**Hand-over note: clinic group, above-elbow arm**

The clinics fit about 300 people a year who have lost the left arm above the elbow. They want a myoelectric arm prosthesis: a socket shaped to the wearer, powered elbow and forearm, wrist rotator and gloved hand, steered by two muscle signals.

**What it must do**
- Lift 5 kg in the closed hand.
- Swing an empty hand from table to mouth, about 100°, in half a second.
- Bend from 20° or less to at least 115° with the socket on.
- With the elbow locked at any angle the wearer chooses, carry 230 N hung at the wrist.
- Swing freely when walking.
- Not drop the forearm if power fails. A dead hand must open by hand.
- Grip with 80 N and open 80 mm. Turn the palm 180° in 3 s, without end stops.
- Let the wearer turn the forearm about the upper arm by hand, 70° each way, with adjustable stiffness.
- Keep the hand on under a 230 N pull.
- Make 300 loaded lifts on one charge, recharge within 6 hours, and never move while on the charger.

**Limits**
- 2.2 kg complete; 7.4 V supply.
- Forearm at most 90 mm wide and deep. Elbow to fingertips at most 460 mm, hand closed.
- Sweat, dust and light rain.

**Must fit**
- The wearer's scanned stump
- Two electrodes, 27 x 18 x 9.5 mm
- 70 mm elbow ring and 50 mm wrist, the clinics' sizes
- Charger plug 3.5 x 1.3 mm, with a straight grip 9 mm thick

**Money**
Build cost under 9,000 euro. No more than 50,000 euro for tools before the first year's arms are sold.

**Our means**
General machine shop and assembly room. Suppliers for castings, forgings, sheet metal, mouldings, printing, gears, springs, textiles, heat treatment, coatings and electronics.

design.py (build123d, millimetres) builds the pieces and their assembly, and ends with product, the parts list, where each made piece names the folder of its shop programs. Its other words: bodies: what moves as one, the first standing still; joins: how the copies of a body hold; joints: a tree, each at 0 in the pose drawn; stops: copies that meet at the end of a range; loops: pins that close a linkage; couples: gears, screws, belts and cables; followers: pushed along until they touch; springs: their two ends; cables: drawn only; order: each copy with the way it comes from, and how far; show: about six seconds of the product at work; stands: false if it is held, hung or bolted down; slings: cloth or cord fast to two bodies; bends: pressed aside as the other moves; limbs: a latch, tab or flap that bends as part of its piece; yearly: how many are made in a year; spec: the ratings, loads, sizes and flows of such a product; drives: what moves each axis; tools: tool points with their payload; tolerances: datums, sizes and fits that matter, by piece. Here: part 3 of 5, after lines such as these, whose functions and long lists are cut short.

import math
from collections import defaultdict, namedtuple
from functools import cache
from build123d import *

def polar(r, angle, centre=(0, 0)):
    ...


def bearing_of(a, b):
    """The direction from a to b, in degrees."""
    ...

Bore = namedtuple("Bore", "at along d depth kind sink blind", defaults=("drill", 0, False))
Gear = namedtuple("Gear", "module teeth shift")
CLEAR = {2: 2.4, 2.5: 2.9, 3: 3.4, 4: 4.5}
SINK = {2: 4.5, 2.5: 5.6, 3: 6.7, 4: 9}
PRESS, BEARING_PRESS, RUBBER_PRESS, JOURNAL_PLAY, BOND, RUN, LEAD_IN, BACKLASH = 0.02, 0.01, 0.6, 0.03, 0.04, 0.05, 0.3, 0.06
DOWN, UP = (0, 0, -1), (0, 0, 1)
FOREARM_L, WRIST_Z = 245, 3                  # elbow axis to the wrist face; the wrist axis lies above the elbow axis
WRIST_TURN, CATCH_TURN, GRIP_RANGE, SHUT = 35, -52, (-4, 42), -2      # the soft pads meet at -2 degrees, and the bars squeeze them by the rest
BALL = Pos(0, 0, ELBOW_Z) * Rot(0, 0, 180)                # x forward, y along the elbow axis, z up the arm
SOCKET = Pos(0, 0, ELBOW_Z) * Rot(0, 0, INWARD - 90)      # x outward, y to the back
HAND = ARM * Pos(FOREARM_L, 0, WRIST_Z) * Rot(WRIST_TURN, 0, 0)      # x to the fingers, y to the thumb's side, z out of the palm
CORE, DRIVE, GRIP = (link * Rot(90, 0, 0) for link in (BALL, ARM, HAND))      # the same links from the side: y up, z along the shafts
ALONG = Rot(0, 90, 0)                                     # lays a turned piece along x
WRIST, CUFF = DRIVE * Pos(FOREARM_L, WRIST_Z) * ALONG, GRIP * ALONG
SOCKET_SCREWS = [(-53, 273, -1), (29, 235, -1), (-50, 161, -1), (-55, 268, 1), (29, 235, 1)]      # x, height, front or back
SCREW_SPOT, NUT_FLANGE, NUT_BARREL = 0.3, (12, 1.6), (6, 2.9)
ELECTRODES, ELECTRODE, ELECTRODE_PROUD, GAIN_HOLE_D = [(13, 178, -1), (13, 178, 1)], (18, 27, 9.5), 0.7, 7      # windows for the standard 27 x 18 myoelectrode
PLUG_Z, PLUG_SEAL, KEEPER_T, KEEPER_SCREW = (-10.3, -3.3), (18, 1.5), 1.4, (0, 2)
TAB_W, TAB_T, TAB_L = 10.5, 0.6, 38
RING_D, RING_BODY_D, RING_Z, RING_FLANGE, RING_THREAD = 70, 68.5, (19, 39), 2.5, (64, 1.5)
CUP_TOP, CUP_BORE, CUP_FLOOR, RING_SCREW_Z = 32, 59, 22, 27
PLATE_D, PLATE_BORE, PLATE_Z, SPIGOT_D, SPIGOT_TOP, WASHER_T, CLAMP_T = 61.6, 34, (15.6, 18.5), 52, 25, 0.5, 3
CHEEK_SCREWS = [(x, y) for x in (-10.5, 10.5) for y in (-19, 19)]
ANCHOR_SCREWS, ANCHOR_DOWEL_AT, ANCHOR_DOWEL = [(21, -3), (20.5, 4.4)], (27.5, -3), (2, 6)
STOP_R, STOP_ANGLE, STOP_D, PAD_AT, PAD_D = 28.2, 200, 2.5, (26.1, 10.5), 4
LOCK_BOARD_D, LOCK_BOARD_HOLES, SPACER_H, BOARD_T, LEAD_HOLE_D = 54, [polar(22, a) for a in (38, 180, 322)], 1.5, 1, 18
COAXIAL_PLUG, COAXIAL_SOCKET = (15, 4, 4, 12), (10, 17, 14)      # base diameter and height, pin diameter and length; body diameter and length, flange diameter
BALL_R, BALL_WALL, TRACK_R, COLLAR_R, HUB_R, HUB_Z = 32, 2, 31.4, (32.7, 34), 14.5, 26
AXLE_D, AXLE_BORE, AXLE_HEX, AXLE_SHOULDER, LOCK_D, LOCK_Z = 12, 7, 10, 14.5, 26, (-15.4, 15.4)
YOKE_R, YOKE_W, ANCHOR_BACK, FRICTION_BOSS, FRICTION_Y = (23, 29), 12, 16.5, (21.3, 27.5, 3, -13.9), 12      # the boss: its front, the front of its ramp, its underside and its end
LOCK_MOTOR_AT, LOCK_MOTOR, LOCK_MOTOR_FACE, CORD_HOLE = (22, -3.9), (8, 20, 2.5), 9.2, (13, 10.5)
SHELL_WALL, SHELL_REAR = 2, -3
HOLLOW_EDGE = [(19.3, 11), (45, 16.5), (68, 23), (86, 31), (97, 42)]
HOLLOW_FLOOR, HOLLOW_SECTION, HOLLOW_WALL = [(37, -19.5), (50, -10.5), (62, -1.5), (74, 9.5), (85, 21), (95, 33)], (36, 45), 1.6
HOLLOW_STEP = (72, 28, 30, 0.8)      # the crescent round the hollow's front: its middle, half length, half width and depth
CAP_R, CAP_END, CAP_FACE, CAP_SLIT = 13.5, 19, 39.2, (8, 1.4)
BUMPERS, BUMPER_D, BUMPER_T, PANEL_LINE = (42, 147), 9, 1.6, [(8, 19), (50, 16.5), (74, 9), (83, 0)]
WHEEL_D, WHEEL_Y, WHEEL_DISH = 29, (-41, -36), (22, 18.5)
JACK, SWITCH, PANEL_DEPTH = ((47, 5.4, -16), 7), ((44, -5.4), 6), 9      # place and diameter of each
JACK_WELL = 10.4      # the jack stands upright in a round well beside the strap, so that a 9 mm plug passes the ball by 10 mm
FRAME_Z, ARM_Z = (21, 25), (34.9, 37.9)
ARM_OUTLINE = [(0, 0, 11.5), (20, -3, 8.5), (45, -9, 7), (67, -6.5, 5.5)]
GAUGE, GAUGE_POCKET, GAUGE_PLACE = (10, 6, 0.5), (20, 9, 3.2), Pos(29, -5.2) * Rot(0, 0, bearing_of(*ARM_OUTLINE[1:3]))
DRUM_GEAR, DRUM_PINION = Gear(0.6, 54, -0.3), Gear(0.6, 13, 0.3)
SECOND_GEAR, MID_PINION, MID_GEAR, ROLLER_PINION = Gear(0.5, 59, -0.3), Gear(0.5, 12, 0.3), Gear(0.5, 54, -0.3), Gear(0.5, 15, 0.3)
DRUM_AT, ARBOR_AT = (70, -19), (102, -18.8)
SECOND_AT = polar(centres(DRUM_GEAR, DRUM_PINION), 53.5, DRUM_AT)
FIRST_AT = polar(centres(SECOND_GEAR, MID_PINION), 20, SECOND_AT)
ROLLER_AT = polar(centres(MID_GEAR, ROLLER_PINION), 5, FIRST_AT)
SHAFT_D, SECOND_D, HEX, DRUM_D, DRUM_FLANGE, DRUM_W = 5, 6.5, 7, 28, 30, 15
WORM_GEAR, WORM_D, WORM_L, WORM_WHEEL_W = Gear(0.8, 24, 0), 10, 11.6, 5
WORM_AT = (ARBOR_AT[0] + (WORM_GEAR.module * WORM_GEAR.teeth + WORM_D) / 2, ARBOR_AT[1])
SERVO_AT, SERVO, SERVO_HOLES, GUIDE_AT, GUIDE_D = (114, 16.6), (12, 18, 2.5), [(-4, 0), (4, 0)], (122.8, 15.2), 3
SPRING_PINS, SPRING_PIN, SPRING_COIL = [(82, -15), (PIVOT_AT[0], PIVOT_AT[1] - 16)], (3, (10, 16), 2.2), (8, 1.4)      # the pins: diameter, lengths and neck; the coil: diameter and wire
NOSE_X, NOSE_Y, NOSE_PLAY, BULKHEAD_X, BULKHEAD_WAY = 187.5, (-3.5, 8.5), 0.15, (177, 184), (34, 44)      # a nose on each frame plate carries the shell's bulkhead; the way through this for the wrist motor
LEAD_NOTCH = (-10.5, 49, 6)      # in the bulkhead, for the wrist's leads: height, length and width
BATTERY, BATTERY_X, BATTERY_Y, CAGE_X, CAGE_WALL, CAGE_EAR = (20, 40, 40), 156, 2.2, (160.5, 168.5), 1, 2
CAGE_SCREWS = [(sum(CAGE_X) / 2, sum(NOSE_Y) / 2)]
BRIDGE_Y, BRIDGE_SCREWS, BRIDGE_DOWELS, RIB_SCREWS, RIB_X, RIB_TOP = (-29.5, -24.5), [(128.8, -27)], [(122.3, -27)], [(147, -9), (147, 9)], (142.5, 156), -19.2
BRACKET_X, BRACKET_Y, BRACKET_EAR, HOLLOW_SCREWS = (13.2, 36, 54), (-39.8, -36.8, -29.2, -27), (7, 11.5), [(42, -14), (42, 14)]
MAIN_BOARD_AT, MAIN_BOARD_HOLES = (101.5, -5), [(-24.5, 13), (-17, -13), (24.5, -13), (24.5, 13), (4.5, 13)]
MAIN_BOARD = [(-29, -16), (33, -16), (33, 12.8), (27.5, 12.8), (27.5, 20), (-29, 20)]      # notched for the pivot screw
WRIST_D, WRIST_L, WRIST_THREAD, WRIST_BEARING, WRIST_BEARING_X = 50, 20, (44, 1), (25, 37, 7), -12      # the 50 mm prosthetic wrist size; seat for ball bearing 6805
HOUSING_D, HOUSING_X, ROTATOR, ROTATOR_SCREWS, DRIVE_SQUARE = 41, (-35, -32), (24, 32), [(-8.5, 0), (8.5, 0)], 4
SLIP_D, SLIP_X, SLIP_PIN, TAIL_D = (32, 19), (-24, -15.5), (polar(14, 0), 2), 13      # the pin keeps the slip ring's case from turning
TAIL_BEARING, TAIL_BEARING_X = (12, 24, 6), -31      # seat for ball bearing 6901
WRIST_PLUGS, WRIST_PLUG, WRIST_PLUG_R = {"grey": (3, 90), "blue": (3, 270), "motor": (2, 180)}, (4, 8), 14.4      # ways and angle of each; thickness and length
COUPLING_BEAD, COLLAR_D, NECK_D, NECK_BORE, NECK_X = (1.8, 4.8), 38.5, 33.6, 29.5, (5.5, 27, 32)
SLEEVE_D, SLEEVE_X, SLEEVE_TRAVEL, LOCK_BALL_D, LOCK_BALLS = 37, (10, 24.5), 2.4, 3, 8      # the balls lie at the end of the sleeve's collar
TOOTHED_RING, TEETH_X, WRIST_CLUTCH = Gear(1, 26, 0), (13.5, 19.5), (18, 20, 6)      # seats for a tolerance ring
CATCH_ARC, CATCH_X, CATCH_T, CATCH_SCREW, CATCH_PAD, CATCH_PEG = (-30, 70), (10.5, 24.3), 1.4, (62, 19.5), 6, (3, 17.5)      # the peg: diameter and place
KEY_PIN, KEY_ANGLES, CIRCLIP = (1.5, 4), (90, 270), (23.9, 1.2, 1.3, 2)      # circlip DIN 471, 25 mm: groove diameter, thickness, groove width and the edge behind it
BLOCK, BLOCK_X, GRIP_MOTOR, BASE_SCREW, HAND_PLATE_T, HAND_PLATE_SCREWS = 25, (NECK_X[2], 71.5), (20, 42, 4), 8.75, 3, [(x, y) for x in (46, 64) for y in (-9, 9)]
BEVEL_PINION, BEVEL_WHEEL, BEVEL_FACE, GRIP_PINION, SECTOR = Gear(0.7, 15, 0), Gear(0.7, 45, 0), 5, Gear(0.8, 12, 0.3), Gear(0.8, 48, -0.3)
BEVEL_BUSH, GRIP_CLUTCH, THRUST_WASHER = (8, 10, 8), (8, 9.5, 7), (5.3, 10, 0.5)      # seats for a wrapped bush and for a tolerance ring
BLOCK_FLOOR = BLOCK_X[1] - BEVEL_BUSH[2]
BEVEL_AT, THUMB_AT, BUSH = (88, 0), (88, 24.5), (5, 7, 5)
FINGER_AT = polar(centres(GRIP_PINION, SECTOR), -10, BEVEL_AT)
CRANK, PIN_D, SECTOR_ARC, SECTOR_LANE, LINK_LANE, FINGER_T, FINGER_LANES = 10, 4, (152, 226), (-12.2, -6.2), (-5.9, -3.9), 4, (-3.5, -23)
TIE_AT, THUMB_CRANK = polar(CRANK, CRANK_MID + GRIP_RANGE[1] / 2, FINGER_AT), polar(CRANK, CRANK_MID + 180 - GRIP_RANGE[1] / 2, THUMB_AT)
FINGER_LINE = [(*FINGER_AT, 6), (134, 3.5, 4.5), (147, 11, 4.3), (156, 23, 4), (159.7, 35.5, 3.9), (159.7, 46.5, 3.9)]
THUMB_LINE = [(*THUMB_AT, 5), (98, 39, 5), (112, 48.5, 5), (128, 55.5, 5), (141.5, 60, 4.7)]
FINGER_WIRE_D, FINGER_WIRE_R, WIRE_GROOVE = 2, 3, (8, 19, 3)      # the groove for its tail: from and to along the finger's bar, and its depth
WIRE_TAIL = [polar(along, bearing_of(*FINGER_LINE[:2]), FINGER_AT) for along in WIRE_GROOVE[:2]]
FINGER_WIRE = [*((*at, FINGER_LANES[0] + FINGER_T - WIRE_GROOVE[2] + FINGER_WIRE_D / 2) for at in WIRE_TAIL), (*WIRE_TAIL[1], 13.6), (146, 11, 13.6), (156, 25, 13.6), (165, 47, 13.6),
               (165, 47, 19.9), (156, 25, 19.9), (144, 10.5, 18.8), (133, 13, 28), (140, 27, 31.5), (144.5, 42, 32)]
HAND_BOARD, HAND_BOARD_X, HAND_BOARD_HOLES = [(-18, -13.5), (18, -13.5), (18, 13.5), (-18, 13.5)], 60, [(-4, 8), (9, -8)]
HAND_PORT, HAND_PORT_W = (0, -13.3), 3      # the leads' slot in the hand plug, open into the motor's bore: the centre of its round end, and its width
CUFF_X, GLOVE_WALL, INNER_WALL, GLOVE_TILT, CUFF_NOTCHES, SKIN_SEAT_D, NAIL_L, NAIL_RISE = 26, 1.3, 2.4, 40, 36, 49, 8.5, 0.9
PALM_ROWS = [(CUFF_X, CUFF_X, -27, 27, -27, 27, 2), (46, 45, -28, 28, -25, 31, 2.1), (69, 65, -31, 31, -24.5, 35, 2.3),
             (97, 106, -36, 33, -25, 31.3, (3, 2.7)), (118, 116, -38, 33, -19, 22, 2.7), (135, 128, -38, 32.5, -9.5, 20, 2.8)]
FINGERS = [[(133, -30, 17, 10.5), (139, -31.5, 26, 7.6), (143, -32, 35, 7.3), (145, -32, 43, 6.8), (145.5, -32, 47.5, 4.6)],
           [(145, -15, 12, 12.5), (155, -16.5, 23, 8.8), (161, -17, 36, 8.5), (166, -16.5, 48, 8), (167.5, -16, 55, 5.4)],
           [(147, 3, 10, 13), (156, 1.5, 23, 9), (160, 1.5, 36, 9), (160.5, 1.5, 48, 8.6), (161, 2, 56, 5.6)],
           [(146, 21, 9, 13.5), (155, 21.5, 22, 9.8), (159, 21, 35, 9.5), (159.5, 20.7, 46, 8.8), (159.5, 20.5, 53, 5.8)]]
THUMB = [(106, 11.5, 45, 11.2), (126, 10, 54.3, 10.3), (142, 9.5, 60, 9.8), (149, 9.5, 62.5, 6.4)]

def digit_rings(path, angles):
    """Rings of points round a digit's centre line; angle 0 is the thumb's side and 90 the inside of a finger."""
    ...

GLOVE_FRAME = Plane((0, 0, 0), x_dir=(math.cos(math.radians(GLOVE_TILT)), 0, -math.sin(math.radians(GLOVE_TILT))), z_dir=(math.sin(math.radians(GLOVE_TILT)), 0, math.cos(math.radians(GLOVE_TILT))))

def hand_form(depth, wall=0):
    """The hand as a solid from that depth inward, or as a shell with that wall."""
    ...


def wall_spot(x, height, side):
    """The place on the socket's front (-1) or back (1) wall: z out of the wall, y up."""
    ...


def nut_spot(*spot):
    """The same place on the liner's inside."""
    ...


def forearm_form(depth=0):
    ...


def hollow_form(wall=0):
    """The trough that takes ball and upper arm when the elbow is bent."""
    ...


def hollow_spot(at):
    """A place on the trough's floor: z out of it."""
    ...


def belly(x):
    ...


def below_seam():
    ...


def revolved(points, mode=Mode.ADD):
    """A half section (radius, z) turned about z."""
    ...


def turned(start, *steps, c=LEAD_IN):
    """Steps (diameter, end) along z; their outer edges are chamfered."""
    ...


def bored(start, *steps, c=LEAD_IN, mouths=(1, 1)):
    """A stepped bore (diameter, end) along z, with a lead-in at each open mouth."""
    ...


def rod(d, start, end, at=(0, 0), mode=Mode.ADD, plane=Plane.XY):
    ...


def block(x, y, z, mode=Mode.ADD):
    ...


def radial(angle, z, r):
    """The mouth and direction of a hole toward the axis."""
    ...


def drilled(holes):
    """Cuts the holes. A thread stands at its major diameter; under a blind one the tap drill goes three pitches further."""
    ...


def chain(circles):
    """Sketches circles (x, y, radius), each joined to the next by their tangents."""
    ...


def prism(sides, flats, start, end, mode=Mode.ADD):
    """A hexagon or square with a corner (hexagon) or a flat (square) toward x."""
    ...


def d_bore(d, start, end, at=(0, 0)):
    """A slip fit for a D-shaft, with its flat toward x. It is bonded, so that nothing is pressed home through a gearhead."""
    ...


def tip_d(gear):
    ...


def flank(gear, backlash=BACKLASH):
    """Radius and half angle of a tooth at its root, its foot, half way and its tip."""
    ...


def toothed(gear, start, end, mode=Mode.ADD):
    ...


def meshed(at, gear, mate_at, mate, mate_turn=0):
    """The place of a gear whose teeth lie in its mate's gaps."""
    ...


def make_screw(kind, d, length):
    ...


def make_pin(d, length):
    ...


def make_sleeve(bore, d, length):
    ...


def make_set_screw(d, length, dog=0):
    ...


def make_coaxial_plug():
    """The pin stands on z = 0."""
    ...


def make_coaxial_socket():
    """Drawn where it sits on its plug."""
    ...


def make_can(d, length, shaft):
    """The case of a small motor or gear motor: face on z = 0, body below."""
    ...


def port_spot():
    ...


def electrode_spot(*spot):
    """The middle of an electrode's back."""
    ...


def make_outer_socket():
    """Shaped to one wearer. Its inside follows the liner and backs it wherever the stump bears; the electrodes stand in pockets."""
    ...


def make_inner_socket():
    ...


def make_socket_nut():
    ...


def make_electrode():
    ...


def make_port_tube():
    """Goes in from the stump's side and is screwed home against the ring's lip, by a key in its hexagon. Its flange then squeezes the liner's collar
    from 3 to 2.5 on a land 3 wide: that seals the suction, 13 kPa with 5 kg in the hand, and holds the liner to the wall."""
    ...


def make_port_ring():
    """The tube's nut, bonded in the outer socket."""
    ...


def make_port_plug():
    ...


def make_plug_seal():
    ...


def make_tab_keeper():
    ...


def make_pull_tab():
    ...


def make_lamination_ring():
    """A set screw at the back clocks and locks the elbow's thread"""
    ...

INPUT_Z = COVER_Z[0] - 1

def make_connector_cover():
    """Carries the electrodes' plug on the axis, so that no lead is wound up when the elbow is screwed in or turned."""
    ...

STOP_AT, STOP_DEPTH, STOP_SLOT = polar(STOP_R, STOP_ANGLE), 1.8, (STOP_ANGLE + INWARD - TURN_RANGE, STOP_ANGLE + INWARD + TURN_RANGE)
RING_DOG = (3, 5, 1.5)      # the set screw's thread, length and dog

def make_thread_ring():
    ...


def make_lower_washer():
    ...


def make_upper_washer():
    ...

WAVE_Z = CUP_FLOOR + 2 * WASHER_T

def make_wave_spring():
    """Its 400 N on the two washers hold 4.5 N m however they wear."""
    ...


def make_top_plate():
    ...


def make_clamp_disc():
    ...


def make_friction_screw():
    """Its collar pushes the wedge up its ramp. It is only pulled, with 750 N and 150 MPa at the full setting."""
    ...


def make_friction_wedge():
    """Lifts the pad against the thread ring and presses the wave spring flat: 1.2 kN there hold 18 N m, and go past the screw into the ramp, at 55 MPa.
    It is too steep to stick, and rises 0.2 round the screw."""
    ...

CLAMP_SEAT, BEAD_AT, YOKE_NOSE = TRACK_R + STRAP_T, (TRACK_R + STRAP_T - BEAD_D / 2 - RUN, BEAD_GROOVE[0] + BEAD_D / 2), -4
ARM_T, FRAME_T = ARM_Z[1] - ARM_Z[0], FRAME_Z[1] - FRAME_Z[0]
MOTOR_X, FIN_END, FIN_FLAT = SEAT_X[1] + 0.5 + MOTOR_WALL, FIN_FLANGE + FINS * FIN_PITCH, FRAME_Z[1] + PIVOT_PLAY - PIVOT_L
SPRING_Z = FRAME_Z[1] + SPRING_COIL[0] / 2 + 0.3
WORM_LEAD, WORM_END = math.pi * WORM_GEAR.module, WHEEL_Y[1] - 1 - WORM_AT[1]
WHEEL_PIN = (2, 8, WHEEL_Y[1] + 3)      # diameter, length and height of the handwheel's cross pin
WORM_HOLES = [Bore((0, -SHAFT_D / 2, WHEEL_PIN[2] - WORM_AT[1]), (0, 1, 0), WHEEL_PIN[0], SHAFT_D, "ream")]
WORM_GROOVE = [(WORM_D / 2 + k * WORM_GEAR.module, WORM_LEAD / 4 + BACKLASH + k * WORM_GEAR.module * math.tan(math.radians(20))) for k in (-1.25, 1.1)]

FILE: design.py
def make_worm_blank():
    with BuildPart() as p:
        turned(WORM_END, (SHAFT_D - RUN, BRIDGE_Y[1] - WORM_AT[1] + 0.05), (2 * WORM_GROOVE[0][0] - 0.3, 1 - WORM_L / 2), (WORM_D + 2 * WORM_GEAR.module, WORM_L / 2 - 1), c=0.2)
    return p.part


def make_worm():
    """Single start, 4.6 degrees of lead: it holds the spring by itself."""
    (root, narrow), (tip, wide) = WORM_GROOVE
    section = Face(Wire.make_polygon([(root, 0, -narrow), (tip, 0, -wide), (tip, 0, wide), (root, 0, narrow)]))
    groove = Solid.sweep(section, Wire([Edge.make_helix(WORM_LEAD, WORM_LEAD, WORM_D / 2)]), is_frenet=True)
    with BuildPart() as p:
        add(make_worm_blank())
        for k in range(-3, 3):
            add(Pos(0, 0, k * WORM_LEAD) * groove, mode=Mode.SUBTRACT)
        drilled(WORM_HOLES)
    return p.part


def make_handwheel():
    face, back = WHEEL_Y
    with BuildPart() as p:
        turned(face, (WHEEL_D, back), (9, BRIDGE_Y[0] - 0.2), c=0.5)
        with Locations((0, 0, face - 5.5)):
            with PolarLocations(10.8, 4, 45):
                Sphere(9, mode=Mode.SUBTRACT)
        bored(back - 1, (SHAFT_D + 0.1, BRIDGE_Y[0] - 0.2), mouths=(0, 1))
        rod(WHEEL_PIN[0] + 0.3, -5, 5, (0, WHEEL_PIN[2]), Mode.SUBTRACT, Plane.XZ)
    return p.part


# ---- Supply and electronics ---------------------------------------------------------------------------------------------
def make_battery():
    with BuildPart() as p:
        with BuildSketch(Plane.YZ.offset(BATTERY_X)):
            with Locations((BATTERY_Y, 0)):
                RectangleRounded(*BATTERY[1:], 3)
        extrude(amount=BATTERY[0])
    return p.part


def make_battery_cage():
    """A band round the battery, which slides on to the frame's two noses."""
    inside, nose = [size + 0.2 for size in BATTERY[1:]], NOSE_Y[1] - NOSE_Y[0] + 2 * NOSE_PLAY
    with BuildPart() as p:
        with BuildSketch(Plane.YZ.offset(CAGE_X[0])):
            with Locations((BATTERY_Y, 0)):
                RectangleRounded(*(size + 2 * CAGE_WALL for size in inside), 3.1 + CAGE_WALL)
            with Locations((sum(NOSE_Y) / 2, 0)):
                RectangleRounded(nose + 2 * CAGE_EAR, 2 * (FRAME_Z[1] + CAGE_EAR), CAGE_EAR)
                Rectangle(nose, 2 * FRAME_Z[1], mode=Mode.SUBTRACT)
            with Locations((BATTERY_Y, 0)):
                RectangleRounded(*inside, 3.1, mode=Mode.SUBTRACT)
        extrude(amount=CAGE_X[1] - CAGE_X[0])
        drilled([Bore((*at, -30), UP, CLEAR[2.5], 60) for at in CAGE_SCREWS])
    return p.part


def flat_board(outline, holes):
    with BuildPart() as p:
        with BuildSketch() as sketch:
            Polygon(outline, align=None)
            fillet(sketch.vertices(), 2)
        extrude(amount=BOARD_T)
        drilled([Bore((*at, 0), UP, 2.2, BOARD_T) for at in holes])
    return p.part


def make_main_board():
    return flat_board(MAIN_BOARD, MAIN_BOARD_HOLES)


def make_heat_pad(x, y, length, width):
    """A soft pad of 2 mm, squeezed between a board's underside on z = 0 and the metal that carries it."""
    with BuildPart() as p:
        with Locations((x, y)):
            Box(length, width, SPACER_H, align=(Align.CENTER, Align.CENTER, Align.MAX))
    return p.part


def make_strain_gauge():
    with BuildPart() as p:
        Box(*GAUGE, align=(Align.CENTER, Align.CENTER, Align.MIN))
    return p.part


def make_panel_part(d, jack):
    """The charging jack or the off switch, flush in its seat."""
    with BuildPart() as p:
        turned(-PANEL_DEPTH, (d, -0.8), (d + 1.6, 0), c=0.2)
        if jack:
            rod(3.6, -7, 0, mode=Mode.SUBTRACT)
            rod(1.3, -7, -1)
        else:
            add(Pos(0, 0, -0.4) * make_sleeve(4, 4.6, 0.4), mode=Mode.SUBTRACT)
    return p.part


# ---- Forearm covers -----------------------------------------------------------------------------------------------------
@cache
def make_hinge_cap():
    """Slides over the side arm; its hub shuts the ball's side."""
    with BuildPart() as p:
        with BuildSketch(Plane.XY.offset(ARM_Z[0] - 0.1)):
            Circle(CAP_R)
            Polygon((0, -CAP_R), (CAP_END, -CAP_R + 0.3), (CAP_END, CAP_R - 0.3), (0, CAP_R), align=None)
        extrude(amount=CAP_FACE - ARM_Z[0] + 0.1)
        fillet([e for e in p.faces().sort_by(Axis.Z)[-1].edges() if e.center().X < CAP_END - 1], 1)
        turned(HUB_Z, (2 * HUB_R, ARM_Z[0] - 0.1), c=0.5)
        with BuildSketch(Plane.XY.offset(ARM_Z[0] - 0.1)):
            SlotCenterPoint((CAP_END, 0), (0, 0), 2 * ARM_OUTLINE[0][2] + 0.4)
        extrude(amount=ARM_T + 0.2, mode=Mode.SUBTRACT)
        bored(HUB_Z, (2 * HUB_R - 2.4, ARM_Z[0] - 1.8), (AXLE_D + 0.3, ARM_Z[0]), mouths=(0, 0))
        add(Pos(0, 0, ARM_Z[0] - 0.1) * make_sleeve(2 * RING_Z[0] - 1.5, 60, 1.3), mode=Mode.SUBTRACT)      # clears the socket and its ring when the elbow is bent
        for way in (-1, 1):      # open slots, into which the bus lead is laid
            add(Rot(0, 0, 45 * way) * Solid.make_box(CAP_R, 2.4, ARM_Z[0] - 2 - HUB_Z, Plane((AXLE_D / 2, -1.2, HUB_Z))), mode=Mode.SUBTRACT)
    return p.part


def make_forearm_shell():
    """The hand's load goes from its bulkhead into the frame's noses and from its rear ledges into the side arms; the rib only keeps it from sliding off.
    5 kg stress it with 10 MPa and sink the hand by 2.3; the lock's 68 N m stress it with 31 of the 45 MPa that it bears."""
    low, (slit_end, slit), (middle, *crescent, sunk) = -CAP_R - 0.1, CAP_SLIT, HOLLOW_STEP
    seam, arm_y = below_seam(), [y + way * r for way, (x, y, r) in ((-1, ARM_OUTLINE[2]), (1, ARM_OUTLINE[3]))]
    noses, pocket = [(side * sum(FRAME_Z) / 2, sum(NOSE_Y) / 2) for side in (-1, 1)], (FRAME_T + 2 * NOSE_PLAY, NOSE_Y[1] - NOSE_Y[0] + 2 * NOSE_PLAY)
    with BuildPart() as step:
        with BuildSketch(Plane.XY.offset(HOLLOW_EDGE[1][1])):
            with Locations((middle, 0)):
                Ellipse(*crescent)
        extrude(amount=20)
        add(forearm_form(sunk), mode=Mode.SUBTRACT)
    with BuildPart() as inside:
        with BuildSketch(Plane.YZ.offset(BULKHEAD_X[0])):
            Rectangle(80, 80)
            with Locations((0, sum(NOSE_Y) / 2 - 1.5)):
                SlotOverall(*BULKHEAD_WAY[::-1], rotation=90, mode=Mode.SUBTRACT)
            with Locations((0, LEAD_NOTCH[0])):
                SlotOverall(*LEAD_NOTCH[1:], mode=Mode.SUBTRACT)
            with Locations(*noses):
                Rectangle(*pocket, mode=Mode.SUBTRACT)
        extrude(amount=BULKHEAD_X[1] - BULKHEAD_X[0])
        with BuildSketch(Plane.YZ.offset(BULKHEAD_X[0])):      # the pockets' lead-in
            with Locations(*noses):
                Rectangle(*(size + 1.6 for size in pocket))
        extrude(amount=0.9, taper=45, mode=Mode.SUBTRACT)
        block(RIB_X, (-40, 40), (BRIDGE_Y[1], RIB_TOP))
        for y in ((-45, -ARM_Z[0]), (ARM_Z[0], 45)):
            block((38, 52), y, (arm_y[0] - 3, arm_y[0] - 0.15))
            block((60, 72), y, (arm_y[1] + 0.15, arm_y[1] + 3))
        add(forearm_form(SHELL_WALL / 2), mode=Mode.INTERSECT)
        rod(WRIST_D + 3, FOREARM_L - WRIST_L - 2, FOREARM_L - 1, (0, WRIST_Z), plane=Plane.YZ)
    with BuildPart() as p:
        add(forearm_form())
        add(forearm_form(SHELL_WALL), mode=Mode.SUBTRACT)
        add(seam, mode=Mode.SUBTRACT)
        with BuildSketch(Plane.XZ):
            with BuildLine():
                Spline(HOLLOW_EDGE)
                Polyline(HOLLOW_EDGE[-1], (-20, 42), (-20, -30), (SHELL_REAR, -30), (SHELL_REAR, low - 4), (0, low - slit), (slit_end, low - slit), (slit_end, low), (HOLLOW_EDGE[0][0], low), HOLLOW_EDGE[0])
            make_face()
        extrude(amount=50, both=True, mode=Mode.SUBTRACT)
        add(step.part, mode=Mode.SUBTRACT)
        block((-10, ARM_OUTLINE[3][0] + 7), (-ARM_Z[1] - 0.15, ARM_Z[1] + 0.15), (arm_y[0] - 0.15, 6.2), Mode.SUBTRACT)
        add(inside.part)
        rod(WRIST_D + 0.2, FOREARM_L - WRIST_L - 3, FOREARM_L, (0, WRIST_Z), Mode.SUBTRACT, Plane.YZ)
        drilled([Bore((*at, BRIDGE_Y[1]), UP, 4, 6) for at in RIB_SCREWS])
    return p.part


def bumper_floor(x):
    return belly(x) + BUMPER_T - 0.5


def make_belly_cover():
    seam, panel = below_seam(), PANEL_LINE + [(x, -y) for x, y in PANEL_LINE[-2::-1]]
    with BuildPart() as line:
        with BuildSketch(Plane.XY.offset(-50)):
            SlotArc(Edge.make_spline(panel), 1.2)
        extrude(amount=20, dir=UP)
        with BuildSketch(Plane.XY.offset(-50)):
            with Locations((WORM_AT[0], 0)):
                Ellipse(*WHEEL_DISH)
        extrude(amount=20)
        add(forearm_form(0.6), mode=Mode.SUBTRACT)
    with BuildPart() as p:
        add(forearm_form())
        add(forearm_form(SHELL_WALL), mode=Mode.SUBTRACT)
        add(seam, mode=Mode.INTERSECT)
        block((-20, SHELL_REAR), (-50, 50), (-60, 0), Mode.SUBTRACT)
        add(Solid.make_sphere(BALL_R + 1.4, Plane.XZ), mode=Mode.SUBTRACT)
        add(line.part, mode=Mode.SUBTRACT)
        rod(WHEEL_D + 1, -60, -30, (WORM_AT[0], 0), Mode.SUBTRACT)
        for x, top in zip(BUMPERS, (BRACKET_Y[0], BRIDGE_Y[0])):
            rod(BUMPER_D + 2, belly(x) + 1.6, top, (x, 0))
            drilled([Bore((x, 0, bumper_floor(x)), DOWN, BUMPER_D, 6), Bore((x, 0, bumper_floor(x)), UP, CLEAR[3], 10, sink=SINK[3])])
    return p.part


@cache
def make_bumper():
    with BuildPart() as p:
        turned(0, (BUMPER_D + RUBBER_PRESS, BUMPER_T), c=0)
        fillet(p.edges().sort_by(Axis.Z)[-1], 1)
    return p.part


def make_hollow_cover():
    seats = ((Plane(JACK[0]), JACK[1]), (Plane(hollow_spot(SWITCH[0])), SWITCH[1]))
    with BuildPart() as p:
        add(hollow_form(HOLLOW_WALL))
        for at in HOLLOW_SCREWS:
            rod(5, BRACKET_Y[3], -5, at)
        rod(JACK_WELL + 2.4, -HOLLOW_WALL, JACK_WELL, plane=Plane(JACK[0]))
        for seat, d in seats:
            rod(d + 3, -3.5, 0, plane=seat)
        add(hollow_form(), mode=Mode.SUBTRACT)
        add(forearm_form(SHELL_WALL + 0.4), mode=Mode.INTERSECT)
        with BuildSketch(Plane.XZ):
            with BuildLine():
                Spline([(x, z - 0.3) for x, z in HOLLOW_EDGE])
                Polyline((HOLLOW_EDGE[-1][0], HOLLOW_EDGE[-1][1] - 0.3), (0, 45), (HOLLOW_EDGE[0][0], HOLLOW_EDGE[0][1] - 0.3))
            make_face()
        extrude(amount=50, both=True, mode=Mode.SUBTRACT)
        rod(JACK_WELL, 0, JACK_WELL, mode=Mode.SUBTRACT, plane=Plane(JACK[0]))
        for seat, d in seats:
            rod(d + 0.1, -6, 2, mode=Mode.SUBTRACT, plane=seat)
            rod(d + 1.8, -0.8, 2, mode=Mode.SUBTRACT, plane=seat)
        drilled([Bore((*at, BRACKET_Y[3]), UP, 1.7, 8) for at in HOLLOW_SCREWS])
    return p.part


# ---- Wrist --------------------------------------------------------------------------------------------------------------
BEARING_FACE, TAIL_BEARING_FACE = WRIST_BEARING_X + WRIST_BEARING[2], TAIL_BEARING_X + TAIL_BEARING[2]
HOUSING_SEAT, WRIST_RECESS, LOCK_RING_RIM, KEY_SLOT = BEARING_FACE - 4, -1.2, (41, 1.2), (4, 1.5)


def make_wrist_ring():
    """The 50 mm ring of the quick-disconnect wrist."""
    thread, pitch = WRIST_THREAD
    with BuildPart() as p:
        turned(-WRIST_L, (WRIST_D, -16), (WRIST_D - 1.2, -14), (WRIST_D, -10), (WRIST_D - 1.2, -8), (WRIST_D, -1), (WRIST_D + 2.4, 0), c=0.25)
        bored(-WRIST_L, (WRIST_D - 3, HOUSING_SEAT - 2), (HOUSING_D + RUN, HOUSING_SEAT), (thread + 0.3, HOUSING_SEAT + 2), (thread, 0), mouths=(1, 0))
        revolved([(0, WRIST_RECESS), (WRIST_D / 2 + WRIST_RECESS - 0.2, WRIST_RECESS), (WRIST_D / 2 - 0.2, 0), (0, 0)], Mode.SUBTRACT)
    return p.part


HOUSING_HOLES = [*(Bore((*at, HOUSING_X[1]), DOWN, CLEAR[2], HOUSING_X[1] - HOUSING_X[0], sink=SINK[2]) for at in ROTATOR_SCREWS),
                 *(Bore((*at, HOUSING_X[0]), UP, d, TAIL_BEARING_FACE - HOUSING_X[0])
                   for at, d in ((SLIP_PIN[0], SLIP_PIN[1] + 0.2), *((polar(WRIST_PLUG_R, WRIST_PLUGS[lead][1]), 2.5) for lead in ("grey", "blue"))))]


def make_rotator_housing():
    """Both bearings' seats are bored in one holding; the rear bearing floats in its seat."""
    with BuildPart() as p:
        turned(HOUSING_X[0], (SLIP_D[0] + 3.5, WRIST_BEARING_X - 3), (HOUSING_D, HOUSING_SEAT), (WRIST_THREAD[0] - 1.3, BEARING_FACE))
        bored(HOUSING_X[0], (9, HOUSING_X[1]), (TAIL_BEARING[1], TAIL_BEARING_FACE), (SLIP_D[0] + 0.5, WRIST_BEARING_X - 1.5), (WRIST_BEARING[1] - 3, WRIST_BEARING_X), (WRIST_BEARING[1], BEARING_FACE))
        revolved([(0, TAIL_BEARING_FACE - 0.5), (TAIL_BEARING[1] / 2, TAIL_BEARING_FACE - 0.5), (TAIL_BEARING[1] / 2 + 0.5, TAIL_BEARING_FACE), (0, TAIL_BEARING_FACE)], Mode.SUBTRACT)
        drilled(HOUSING_HOLES)
    return p.part


def make_lock_ring():
    top, (wide, deep) = LOCK_RING_RIM[1], KEY_SLOT
    with BuildPart() as p:
        turned(BEARING_FACE, (WRIST_THREAD[0], WRIST_RECESS), LOCK_RING_RIM, c=0.5)
        bored(BEARING_FACE, (WRIST_BEARING[1] - 2.5, BEARING_FACE + 1), (COLLAR_D - 1, top))
        for turn in (0, 90):
            add(Rot(0, 0, turn) * Solid.make_box(60, wide, deep, Plane((-30, -wide / 2, top - deep))), mode=Mode.SUBTRACT)
    return p.part


def make_rotator_motor():
    with BuildPart() as p:
        add(make_can(*ROTATOR, 6))
        drilled([Bore((*at, 0), DOWN, 2, 4) for at in ROTATOR_SCREWS])
    return p.part


def make_rotator_shaft():
    with BuildPart() as p:
        rod(6, -4, 3.5)
        prism(4, DRIVE_SQUARE, 3.5, 10)
    return p.part


def make_slip_ring(case):
    length = SLIP_X[1] - SLIP_X[0]
    with BuildPart() as p:
        add(make_sleeve(SLIP_D[1] + 0.1, SLIP_D[0], length) if case else make_sleeve(TAIL_D + RUN, SLIP_D[1], length))
        if case:
            rod(SLIP_PIN[1], -3.5, 0, SLIP_PIN[0])
    return p.part


@cache
def make_wrist_plug(ways):
    """A socket on z = 0 with the lead's plug in it."""
    (t, length), half = WRIST_PLUG, ways + 0.8
    with BuildPart() as p:
        block((-t / 2, t / 2), (-half, half), (-0.6 * length, 0))
        block((0.5 - t / 2, t / 2 - 0.5), (0.5 - half, half - 0.5), (-length, 0))
    return p.part


TAIL_SHOULDER, TAIL_FLOOR, SQUARE_END, SQUARE_PLAY = WRIST_BEARING_X - sum(CIRCLIP[2:]), WRIST_BEARING_X - 0.5, TAIL_BEARING_FACE + 1, 0.15
COUPLING_HOLES = [Bore((0, -7.9, TAIL_SHOULDER), UP, 2.5, TAIL_FLOOR - TAIL_SHOULDER)]
LOCK_BALL_R = (NECK_D - LOCK_BALL_D) / 2 + 0.02
COAXIAL_X = BLOCK_FLOOR - GRIP_MOTOR[1] - COAXIAL_SOCKET[1] - 0.5      # the quick-disconnect's central contact: its socket is on the back of the hand's motor


def make_coupling():
    """The lock's balls lie in the V-groove of its pilot. Its two bearings, 19.5 apart, take the 7.1 N m of 5 kg in the hand with 420 and 365 N;
    the motor's square has more play than they allow, and only turns it."""
    pilot, floor, seat = NECK_BORE / 2 - RUN, LOCK_BALL_R - LOCK_BALL_D / 2 - 0.1, COAXIAL_X - COAXIAL_PLUG[1]
    flank = lambda r, side: (r, SLEEVE_X[0] + side * (r - LOCK_BALL_R + (LOCK_BALL_D / 2 + 0.02) * math.sqrt(2)))
    with BuildPart() as p:
        with BuildSketch(Plane.XZ):
            with Locations((0, sum(COUPLING_BEAD) / 2)):
                Rectangle(COLLAR_D / 2, COUPLING_BEAD[1] - COUPLING_BEAD[0], align=(Align.MIN, Align.CENTER))
            fillet(vertices().group_by(Axis.X)[-1], 1.3)
        revolve(axis=Axis.Z)
        turned(TAIL_BEARING_X, (TAIL_BEARING[0], TAIL_BEARING_FACE), (TAIL_D, TAIL_SHOULDER), (WRIST_BEARING[0], WRIST_BEARING_X - CIRCLIP[2]), (CIRCLIP[0], WRIST_BEARING_X), (WRIST_BEARING[0], BEARING_FACE),
               (WRIST_BEARING[0] + 3, COUPLING_BEAD[0] + 0.5), (SLEEVE_D, NECK_X[0]), (2 * pilot, TEETH_X[0]), (WRIST_CLUTCH[0], TEETH_X[1]))
        revolved([flank(floor, -1), flank(pilot + 1, -1), flank(pilot + 1, 1), flank(floor, 1)], Mode.SUBTRACT)
        bored(SQUARE_END, (6.5, TAIL_FLOOR), (COAXIAL_PLUG[0] + 3.4, seat - 1.5), (COAXIAL_PLUG[0] - 2, seat), (COAXIAL_PLUG[0] + 0.1, TEETH_X[1]), mouths=(0, 1))
        prism(4, DRIVE_SQUARE + SQUARE_PLAY, TAIL_BEARING_X, SQUARE_END, Mode.SUBTRACT)
        drilled(COUPLING_HOLES)
    return p.part


def make_circlip():
    inner = CIRCLIP[0] / 2
    with BuildPart() as p:
        with BuildSketch():
            with Locations((0, 0.6)):
                Circle(inner + 2.4)
            Rectangle(12.2, 2 * inner, align=(Align.CENTER, Align.MAX))
            Circle(inner + 4.4, mode=Mode.INTERSECT)
            Circle(inner, mode=Mode.SUBTRACT)
            Rectangle(4.2, 2 * inner, align=(Align.CENTER, Align.MAX), mode=Mode.SUBTRACT)
            with Locations((-4.1, -13.75), (4.1, -13.75)):
                Circle(1, mode=Mode.SUBTRACT)
        extrude(amount=CIRCLIP[1])
    return p.part


def make_tolerance_ring(size):
    """A corrugated spring band between a shaft and a hub, which slips at a set torque."""
    return make_sleeve(size[0] - PRESS, size[1] + PRESS, size[2])


def make_toothed_ring():
    """Turns the hand by two pins. Above 3 N m it slips on the coupling: the hand can be turned by hand, and a knock spares the gear motor."""
    with BuildPart() as p:
        toothed(TOOTHED_RING, *TEETH_X)
        bored(TEETH_X[0], (WRIST_CLUTCH[1], TEETH_X[1]), c=0.2)
    return p.part


BASE_SCREWS = [(x, y) for x in (-BASE_SCREW, BASE_SCREW) for y in (-BASE_SCREW, BASE_SCREW)]
BALL_ANGLES, KEY_R, NECK_WALL = [360 * (k + 0.5) / LOCK_BALLS for k in range(LOCK_BALLS)], NECK_D / 2 - KEY_PIN[1] - RUN, (NECK_D - NECK_BORE) / 2 + 0.3
in_plug = lambda at: (*polar(math.hypot(*at), bearing_of((0, 0), at) - CATCH_TURN), NECK_X[2])
PLUG_WALL, PLUG_BORE, PLUG_PORT = 3, GRIP_MOTOR[0] + 0.5, in_plug(HAND_PORT)[:2]
PLUG_HOLES = [*(Bore(in_plug(at), DOWN, CLEAR[2.5], PLUG_WALL) for at in BASE_SCREWS),
              *(Bore(*radial(angle, SLEEVE_X[0], NECK_D / 2), LOCK_BALL_D + 0.1, NECK_WALL) for angle in BALL_ANGLES),
              *(Bore(*radial(angle, sum(TEETH_X) / 2, NECK_D / 2), KEY_PIN[0] - PRESS, NECK_WALL, "ream") for angle in KEY_ANGLES),
              Bore(*radial(0, CATCH_PEG[1], NECK_D / 2), CATCH_PEG[0] + 0.3, NECK_WALL),
              Bore(*radial(CATCH_SCREW[0], CATCH_SCREW[1] + SLEEVE_TRAVEL / 2, NECK_D / 2), SLEEVE_TRAVEL + 2.4, NECK_WALL)]      # the catch screw's tip in this keeps the sleeve on


def make_hand_plug():
    """The cage of the lock's balls, which take 30 N each at the 230 N that the arm may carry. The holes' inner mouths are peened to keep them in"""
    with BuildPart() as p:
        turned(NECK_X[0], (NECK_D, NECK_X[1]), (SKIN_SEAT_D, NECK_X[2] - 2), (SLEEVE_D, NECK_X[2]))
        bored(NECK_X[0], (NECK_BORE, NECK_X[2] - PLUG_WALL), (PLUG_BORE, NECK_X[2]))
        with BuildSketch(Plane.XY.offset(NECK_X[2])):
            SlotCenterPoint(Vector(PLUG_PORT) / 2, PLUG_PORT, HAND_PORT_W)
        extrude(amount=-PLUG_WALL, mode=Mode.SUBTRACT)
        drilled(PLUG_HOLES)
    return p.part


SLEEVE_WALL = (SLEEVE_D - NECK_D) / 2 + 0.2
SLEEVE_HOLES = [Bore(*radial(0, CATCH_PEG[1], SLEEVE_D / 2), CATCH_PEG[0] + 1, SLEEVE_WALL), Bore(*radial(*CATCH_SCREW, SLEEVE_D / 2), 2, SLEEVE_WALL, "tap")]


def make_lock_sleeve():
    """Keeps the balls in the coupling's groove, and no pull on the hand can shift it. Slid toward the hand, its wide mouth lets them out."""
    land, mouth, ramp = NECK_D / 2 + RUN, NECK_D / 2 + 1, SLEEVE_X[0] - 0.6
    with BuildPart() as p:
        turned(NECK_X[0], (COLLAR_D, NECK_X[0] + 1), (COLLAR_D - 0.6, NECK_X[0] + 1.8), (COLLAR_D, SLEEVE_X[0]), (SLEEVE_D, SLEEVE_X[1]))
        revolved([(0, NECK_X[0]), (mouth, NECK_X[0]), (mouth, ramp + land - mouth), (land, ramp), (0, ramp)], Mode.SUBTRACT)
        bored(ramp, (2 * land, SLEEVE_X[1]), mouths=(0, 1))
        drilled(SLEEVE_HOLES)
    return p.part

def make_catch():
    """A leaf on the lock sleeve. Its peg stands in the hand plug, so the sleeve slides only while a finger lifts the leaf."""
    r = SLEEVE_D / 2
    middle, half = sum(CATCH_ARC) / 2, (CATCH_ARC[1] - CATCH_ARC[0]) / 2
    with BuildPart() as p:
        add(Pos(0, 0, CATCH_X[0]) * make_sleeve(SLEEVE_D + 0.6, SLEEVE_D + 2 * CATCH_T, CATCH_X[1] - CATCH_X[0]))
        with BuildSketch(Plane((0, 0, sum(CATCH_X) / 2), x_dir=(*polar(1, middle + 90), 0), z_dir=(*polar(1, middle), 0))):
            RectangleRounded(2 * r * math.sin(math.radians(half)) + 2, CATCH_X[1] - CATCH_X[0] - 0.2, 4.5)
        extrude(amount=30, mode=Mode.INTERSECT)
        at, inward = radial(*CATCH_SCREW, r + 0.6)
        add(Solid.make_cylinder(CATCH_PAD / 2, 2, Plane(at, z_dir=inward)).cut(Solid.make_cylinder(r, NECK_X[2])))
        rod(CATCH_PEG[0], NECK_BORE / 2 + 0.5, r + 0.6, (0, CATCH_PEG[1]), plane=Plane.YZ)
        drilled([Bore(*radial(*CATCH_SCREW, r + 3), CLEAR[2], 4)])
    return p.part


# ---- Hand ---------------------------------------------------------------------------------------------------------------
MOTOR_SCREWS, MOTOR_SCREW_SEAT = [(0, -8), (0, 8)], (4.3, 2.2)      # the counterbores' diameter and depth
HAND_BOARD_SCREWS = [(HAND_BOARD_X + x, y) for x, y in HAND_BOARD_HOLES]
BLOCK_REAR_HOLES = [*(Bore((*at, BLOCK_X[0]), UP, 2.5, 6, "tap", blind=True) for at in BASE_SCREWS), Bore((0, 0, BLOCK_FLOOR), UP, BEVEL_BUSH[1], BEVEL_BUSH[2], "ream")]
BLOCK_HOLES = [*(Bore((*at, BLOCK_X[1]), DOWN, CLEAR[2], BEVEL_BUSH[2]) for at in MOTOR_SCREWS),
               *(Bore((side * BLOCK / 2, y, x), (-side, 0, 0), 2.5, 3.6, "tap", blind=True) for x, y in HAND_PLATE_SCREWS for side in (-1, 1)),
               *(Bore((-y, -BLOCK / 2, x), (0, 1, 0), 2, 4.2, "tap", blind=True) for x, y in HAND_BOARD_SCREWS)]


def make_drive_housing():
    """The bevel pinion's hub runs in a bush in its floor, which takes the teeth's 260 N at 25 MPa; the motor's shaft only turns it.
    The motor's case centres in the bore, which is cut in one holding with the bush's seat; its screws only pull it home."""
    wide, deep = MOTOR_SCREW_SEAT
    with BuildPart() as p:
        prism(4, BLOCK, *BLOCK_X)
        bored(BLOCK_X[0], (GRIP_MOTOR[0] + JOURNAL_PLAY, BLOCK_FLOOR), mouths=(1, 0))
        drilled(BLOCK_REAR_HOLES + BLOCK_HOLES)
        drilled([Bore((*at, BLOCK_X[1]), DOWN, wide, deep) for at in MOTOR_SCREWS])
    return p.part


def make_grip_motor():
    with BuildPart() as p:
        add(make_can(*GRIP_MOTOR))
        drilled([Bore((*at, 0), DOWN, 2, 4.6) for at in MOTOR_SCREWS])
    return p.part


def make_bevel_gear(gear, mate, bore, hub, flat=False):
    """Straight teeth; the cones' apex is at the origin and the gear lies below it."""
    cone, distance = math.atan2(gear.teeth, mate.teeth), gear.module * math.hypot(gear.teeth, mate.teeth) / 2
    virtual = Gear(gear.module, gear.teeth / math.cos(cone), 0.35 if gear.teeth < mate.teeth else -0.35)
    pitch_r, toe, rows = gear.module * virtual.teeth / 2, 1 - BEVEL_FACE / distance, flank(virtual, 2 * BACKLASH)
    rows[0] = (rows[0][0] - 0.2, rows[0][1])

    def on_back_cone(r, angle):
        out, side = polar(r, angle)
        return Vector(distance * math.sin(cone) + (out - pitch_r) * math.cos(cone), side, -distance * math.cos(cone) + (out - pitch_r) * math.sin(cone))
    heel = [on_back_cone(r, -a) for r, a in rows] + [on_back_cone(r, a) for r, a in rows[::-1]]
    tooth = Solid.make_loft([Wire.make_polygon([p * f for p in heel]) for f in (0.995, toe + 0.005)], ruled=True)
    root = on_back_cone(rows[0][0] + 0.2, 0)
    back = root.Z - 1.6 * math.sin(cone) ** 2 - 0.1
    with BuildPart() as p:
        revolved([(0, root.Z * toe - 0.6), (root.X * toe - 0.3, root.Z * toe - 0.6), (root.X * toe, root.Z * toe), (root.X, root.Z), (root.X - 0.3, back), (hub[0] / 2, back), (hub[0] / 2, -hub[1]), (0, -hub[1])])
        if flat:
            d_bore(bore, -hub[1], 0)
        else:
            rod(bore, -hub[1], 0, mode=Mode.SUBTRACT)
        add([Rot(0, 0, k * 360 / gear.teeth) * tooth for k in range(gear.teeth)])
    return p.part


HAND_PLATE_HOLES = [*(Bore((*at, 0), UP, CLEAR[2.5], HAND_PLATE_T) for at in HAND_PLATE_SCREWS), *(Bore((*at, 0), UP, BUSH[1], HAND_PLATE_T, "ream") for at in (BEVEL_AT, FINGER_AT)),
                    Bore((*THUMB_AT, 0), UP, PIN_D - PRESS, HAND_PLATE_T, "ream")]


TIE_WAY = [bearing_of(FINGER_AT, TIE_AT) - angle for angle in GRIP_RANGE[::-1]]


@cache
def make_hand_plate():
    """The ends of the slot round the fingers' tie stop the grip both ways; the hand board then sees the current rise, and switches off."""
    slot = Edge.make_circle(CRANK, Plane((*FINGER_AT, 0)), TIE_WAY[0] + 0.8, TIE_WAY[1] - 0.8)
    with BuildPart() as p:
        with BuildSketch() as sketch:
            Polygon((41, -13.5), (92, -13.5), polar(6.5, -80, FINGER_AT), polar(CRANK + 5, TIE_WAY[1], FINGER_AT), (99, 11), polar(4.4, 20, THUMB_AT), polar(4.4, 125, THUMB_AT), (70, 13.5), (41, 13.5), align=None)
            fillet(sketch.vertices().filter_by(lambda v: v.X < 75 or v.X in (92, 99)), 3)
            chain([(*FINGER_AT, 6.5), (*polar(CRANK, TIE_WAY[0], FINGER_AT), 5)])
            SlotArc(slot, 10.4)
            SlotArc(slot, PIN_D + 0.3, mode=Mode.SUBTRACT)
            chain([(*THUMB_AT, 4.4)])
            with Locations((55, 0)):
                SlotOverall(22, 8, mode=Mode.SUBTRACT)
        extrude(amount=HAND_PLATE_T)
        drilled(HAND_PLATE_HOLES)
    return p.part


HAND_WIDE, BUSH_JOURNAL, WHEEL_END = BLOCK / 2 + HAND_PLATE_T, BUSH[0] - JOURNAL_PLAY, BLOCK / 2 - THRUST_WASHER[2] - RUN
FINGER_PIN_Z = (FINGER_LANES[1], HAND_WIDE + 2)


def make_grip_pinion():
    """The bevel wheel slips on it above 4.5 N m: a dead hand can be prised open, and a knock spares the teeth."""
    with BuildPart() as p:
        turned(-HAND_WIDE, (BUSH_JOURNAL, SECTOR_LANE[0]), (GRIP_CLUTCH[0], WHEEL_END), (BUSH_JOURNAL, HAND_WIDE), c=0.2)
        toothed(GRIP_PINION, *SECTOR_LANE)
    return p.part


def make_finger_pin():
    with BuildPart() as p:
        turned(FINGER_PIN_Z[0], (BUSH_JOURNAL, FINGER_PIN_Z[1]))
    return p.part


def digit_holes(t, pivot_d):
    return [Bore((0, 0, 0), UP, pivot_d - PRESS, t, "ream"), Bore((TIE_AT[0] - FINGER_AT[0], TIE_AT[1] - FINGER_AT[1], 0), UP, PIN_D - PRESS, t, "ream")]


def from_pivot(line):
    return [(x - line[0][0], y - line[0][1], r) for x, y, r in line]


def lightening(line, d, t):
    """Holes at the stations of a digit and half way between them."""
    spots = [p[:2] for p in line[1:]] + [((a[0] + b[0]) / 2, (a[1] + b[1]) / 2) for a, b in zip(line[1:], line[2:])]
    return [Bore((*at, 0), UP, d, t) for at in spots]


SECTOR_T = SECTOR_LANE[1] - SECTOR_LANE[0]
SECTOR_HOLES = digit_holes(SECTOR_T, BUSH_JOURNAL)
FINGER_HOLES = [*digit_holes(FINGER_T, BUSH_JOURNAL), *lightening(from_pivot(FINGER_LINE), 4, FINGER_T)]
WIRE_SEAT = [(x - FINGER_AT[0], y - FINGER_AT[1]) for x, y in WIRE_TAIL]
THUMB_HOLES = [Bore((0, 0, 0), UP, PIN_D + RUN, SECTOR_T, "ream"), Bore((THUMB_CRANK[0] - THUMB_AT[0], THUMB_CRANK[1] - THUMB_AT[1], 0), UP, PIN_D, SECTOR_T, "ream"),
               *lightening(from_pivot(THUMB_LINE), 5, SECTOR_T)]


def make_sector_blank():
    r, (a, b) = tip_d(SECTOR) / 2, SECTOR_ARC
    with BuildPart() as p:
        with BuildSketch():
            with BuildLine():
                ThreePointArc(polar(r, a), polar(r, (a + b) / 2), polar(r, b))
                Polyline(polar(r, b), polar(5.5, b + 75), SECTOR_HOLES[1].at[:2], polar(r, a))
            make_face()
            chain([(0, 0, 5.8), (*SECTOR_HOLES[1].at[:2], 4)])
        extrude(amount=SECTOR_T)
        drilled(SECTOR_HOLES)
    return p.part


def make_sector():
    with BuildPart() as p:
        add(make_sector_blank())
        toothed(SECTOR, 0, SECTOR_T, Mode.INTERSECT)
    return p.part


@cache
def make_finger():
    line = from_pivot(FINGER_LINE)
    with BuildPart() as p:
        with BuildSketch():
            chain(line)
            chain([line[0], (*FINGER_HOLES[1].at[:2], 4), (line[1][0] - 4, line[1][1] - 1, 4)])
        extrude(amount=FINGER_T)
        with BuildSketch(Plane.XY.offset(FINGER_T)):
            SlotArc(Edge.make_line(*WIRE_SEAT), FINGER_WIRE_D + 2 * RUN)
        extrude(amount=-WIRE_GROOVE[2], mode=Mode.SUBTRACT)
        drilled(FINGER_HOLES)
    return p.part


def make_finger_wire():
    """Carries the ring and the little finger along with the middle one, and lets them yield to what they meet.
    It springs back from 19 N at the ring finger's tip; its tail is keyed and bonded in the bar's groove."""
    with BuildPart() as p:
        with BuildLine():
            path = FilletPolyline(*FINGER_WIRE, radius=FINGER_WIRE_R)
        with BuildSketch(Plane(FINGER_WIRE[0], z_dir=path % 0)):
            Circle(FINGER_WIRE_D / 2)
        sweep(path=path)
    return p.part


def make_thumb():
    with BuildPart() as p:
        with BuildSketch():
            chain([(*THUMB_HOLES[1].at[:2], 4), *from_pivot(THUMB_LINE)])
        extrude(amount=SECTOR_T)
        drilled(THUMB_HOLES)
    return p.part


LINK_L, LINK_T = math.dist(TIE_AT, THUMB_CRANK), LINK_LANE[1] - LINK_LANE[0]
LINK_HOLES = [Bore((x, 0, 0), UP, PIN_D + RUN, LINK_T, "ream") for x in (0, LINK_L)]


def make_link():
    with BuildPart() as p:
        with BuildSketch():
            chain([(0, 0, 4), (LINK_L, 0, 4)])
        extrude(amount=LINK_T)
        drilled(LINK_HOLES)
    return p.part


def make_link_pin():
    with BuildPart() as p:
        turned(SECTOR_LANE[0], (PIN_D + PRESS, LINK_LANE[1] + 0.2), (6.5, LINK_LANE[1] + 1.4), c=0.2)
    return p.part


def make_hand_board():
    return flat_board(HAND_BOARD, HAND_BOARD_HOLES)


def skin_seat():
    """The groove that snaps over the hand plug's flange."""
    return GLOVE_FRAME.location * Solid.make_cylinder(SKIN_SEAT_D / 2 - 0.04, NECK_X[2] - 2 - NECK_X[1], Plane.YZ.offset(NECK_X[1]).rotated((10, 0, 0)))


def make_inner_hand():
    with BuildPart() as p:
        add(hand_form(GLOVE_WALL, INNER_WALL))
        add(skin_seat(), mode=Mode.SUBTRACT)
    return p.part


def glove_nails():
    """Domes that stand a little out of the backs of the finger tips."""
    nails = []
    for path, back in [(finger, 270) for finger in FINGERS[1:]] + [(THUMB, 60)]:
        knuckle, root = (ring[0] for ring in digit_rings(path, (back,))[-3:-1])
        way, out, r = (root - knuckle).normalized(), (root - Vector(*path[-2][:3])).normalized(), 0.66 * path[-2][3]
        arc = Edge.make_ellipse(NAIL_L, r, start_angle=0, end_angle=180)
        dome = Solid.revolve(Face(Wire([arc, Edge.make_line(arc @ 1, arc @ 0)])), 360, Axis.X)
        nails.append(GLOVE_FRAME.location * Plane(root - way * 2 - out * (r - NAIL_RISE), x_dir=way, y_dir=way * way.dot(out) - out).location * dome)
    return nails


def cuff_notches():
    """The cuff is trimmed with pinking shears."""
    half = math.pi * PALM_ROWS[0][3] / CUFF_NOTCHES - 0.3
    notch = Solid.extrude(Face(Wire.make_polygon([(CUFF_X - 0.2, -half, 23), (CUFF_X + 1.6, 0, 23), (CUFF_X - 0.2, half, 23)])), (0, 0, 7))
    return [GLOVE_FRAME.location * Rot(360 * (k + 0.3) / CUFF_NOTCHES, 0, 0) * notch for k in range(CUFF_NOTCHES)]


def make_glove():
    with BuildPart() as p:
        add(hand_form(0, GLOVE_WALL))
        add([nail.cut(hand_form(GLOVE_WALL / 2)) for nail in glove_nails()])
        add(cuff_notches(), mode=Mode.SUBTRACT)
    return p.part


# ---- Places -------------------------------------------------------------------------------------------------------------
FLIP = Rot(180, 0, 0)
SIDES = (Pos(), FLIP)
OUTWARD = lambda x, y, z: Pos(x, y, z) * (FLIP if z < 0 else Pos())      # z points away from the link's middle plane
MOTOR_AXIS = DRIVE * Pos(0, ROLLER_AT[1]) * ALONG
SECOND = meshed(SECOND_AT, DRUM_PINION, DRUM_AT, DRUM_GEAR)
FIRST = meshed(FIRST_AT, MID_PINION, SECOND_AT, SECOND_GEAR)
ROLLER = meshed(ROLLER_AT, ROLLER_PINION, FIRST_AT, MID_GEAR)
WORM = DRIVE * Pos(*WORM_AT) * Rot(-90, 0, 180)
PINION = meshed(BEVEL_AT, GRIP_PINION, FINGER_AT, SECTOR)
BEVEL_TURN = 180 / BEVEL_WHEEL.teeth
FIRST_SEATS = [DRIVE * OUTWARD(*FIRST_AT, z) for z in (-FRAME_Z[0], FRAME_Z[0])]
ROLLER_SEATS = [DRIVE * OUTWARD(*ROLLER_AT, z) for z in (-FRAME_Z[0], FRAME_Z[0])]
CLAMP_PLACE, INPUT_PLACE = CORE * Pos(CLAMP_SEAT) * ALONG, BALL * Pos(0, 0, INPUT_Z) * FLIP
SPRING_PLACE = DRIVE * Pos(*SPRING_PINS[0], -SPRING_Z) * Rot(0, 0, bearing_of(*SPRING_PINS))
LOCK_BOARD_Z = SPIGOT_TOP + CLAMP_T + SPACER_H
MAIN_BOARD_PLACE = DRIVE * Pos(*MAIN_BOARD_AT, FRAME_Z[1] + SPACER_H)
HAND_BOARD_PLACE = GRIP * Pos(HAND_BOARD_X, -BLOCK / 2 - SPACER_H) * Rot(90, 0, 0)
GLOVE = HAND * GLOVE_FRAME.location.inverse()
SERVO_Z = FRAME_Z[0] - SERVO[1]
SPINDLE_L = SERVO_Z + FRAME_Z[0] - 0.3
LOCK_MOTOR_PLACE, SERVO_PLACE = CORE * Pos(*LOCK_MOTOR_AT, LOCK_MOTOR_FACE), DRIVE * Pos(*SERVO_AT, SERVO_Z) * FLIP
LIFT_MOTOR_PLACE = MOTOR_AXIS * Pos(0, 0, MOTOR_X) * FLIP
WRIST_PLUG_PLACES = {lead: WRIST * Rot(0, 0, angle) * Pos(WRIST_PLUG_R, 0, HOUSING_X[0]) for lead, (ways, angle) in WRIST_PLUGS.items()}
BOTH = (-1, 1)

if __name__ == "__main__":
    port = SOCKET * port_spot()
    spacer = make_sleeve(2.2, 4, SPACER_H)
    assembly = Compound(children=[
        SOCKET * make_outer_socket(),  # Outer socket-1
        SOCKET * make_inner_socket(),  # Inner socket-1
        *[SOCKET * wall_spot(*s) * Pos(0, 0, -SCREW_SPOT) * make_screw("ISO7380", 4, 6) for s in SOCKET_SCREWS],  # Socket screw
        *[SOCKET * nut_spot(*s) * make_socket_nut() for s in SOCKET_SCREWS],  # Socket nut
        *[SOCKET * electrode_spot(*s) * make_electrode() for s in ELECTRODES],  # Electrode
        port * make_port_ring(),  # Port ring-1
        port * make_port_tube(),  # Port tube-1
        port * make_port_plug(),  # Port plug-1
        port * Pos(0, 0, sum(PLUG_Z) / 2) * make_plug_seal(),  # Plug seal-1
        port * make_pull_tab(),  # Pull tab-1
        port * Pos(0, 0, PLUG_Z[1] + TAB_T) * make_tab_keeper(),  # Tab keeper-1
        port * Pos(*KEEPER_SCREW, PLUG_Z[1] + TAB_T + KEEPER_T) * make_screw("ISO10642", 2, 6),  # Keeper screw-1
        SOCKET * make_lamination_ring(),  # Lamination ring-1
        SOCKET * make_connector_cover(),  # Connector cover-1
        INPUT_PLACE * make_coaxial_plug(),  # Input plug-1
        SOCKET * Pos(0, RING_THREAD[0] / 2 + RING_DOG[1] - RING_DOG[2] - 0.6, RING_SCREW_Z) * Rot(-90, 0, 0) * make_set_screw(*RING_DOG),  # Ring screw-1
        BALL * make_thread_ring(),  # Thread ring-1
        BALL * Pos(0, 0, PLATE_Z[1]) * make_lower_washer(),  # Lower washer-1
        BALL * Pos(0, 0, CUP_FLOOR) * make_upper_washer(),  # Upper washer-1
        BALL * Pos(0, 0, CUP_FLOOR + WASHER_T) * make_sleeve(SPIGOT_D + 0.2, CUP_BORE - 1, WASHER_T),  # Spring shim-1
        BALL * Pos(0, 0, WAVE_Z) * make_wave_spring(),  # Wave spring-1
        BALL * make_top_plate(),  # Top plate-1
        BALL * Pos(*STOP_AT, RING_Z[0] + STOP_DEPTH - 0.2 - 8) * make_pin(STOP_D, 8),  # Stop pin-1
        BALL * Pos(0, 0, SPIGOT_TOP) * make_clamp_disc(),  # Clamp disc-1
        INPUT_PLACE * make_coaxial_socket(),  # Input socket-1
        *[BALL * Pos(*at, SPIGOT_TOP + CLAMP_T) * make_screw("ISO10642", 4, 20) for at in CHEEK_SCREWS],  # Cheek screw
        *[BALL * Pos(*at, SPIGOT_TOP + CLAMP_T) * make_screw("ISO10642", 3, 20) for at in ANCHOR_SCREWS],  # Anchor screw
        BALL * Pos(*ANCHOR_DOWEL_AT, PLATE_Z[1] - 0.1 - ANCHOR_DOWEL[1]) * make_pin(*ANCHOR_DOWEL),  # Anchor dowel-1
        BALL * Pos(0, PAD_AT[1], FRICTION_Y) * ALONG * make_friction_screw(),  # Friction screw-1
        CORE * Pos(0, 0, -PAD_AT[1]) * make_friction_wedge(),  # Friction wedge-1
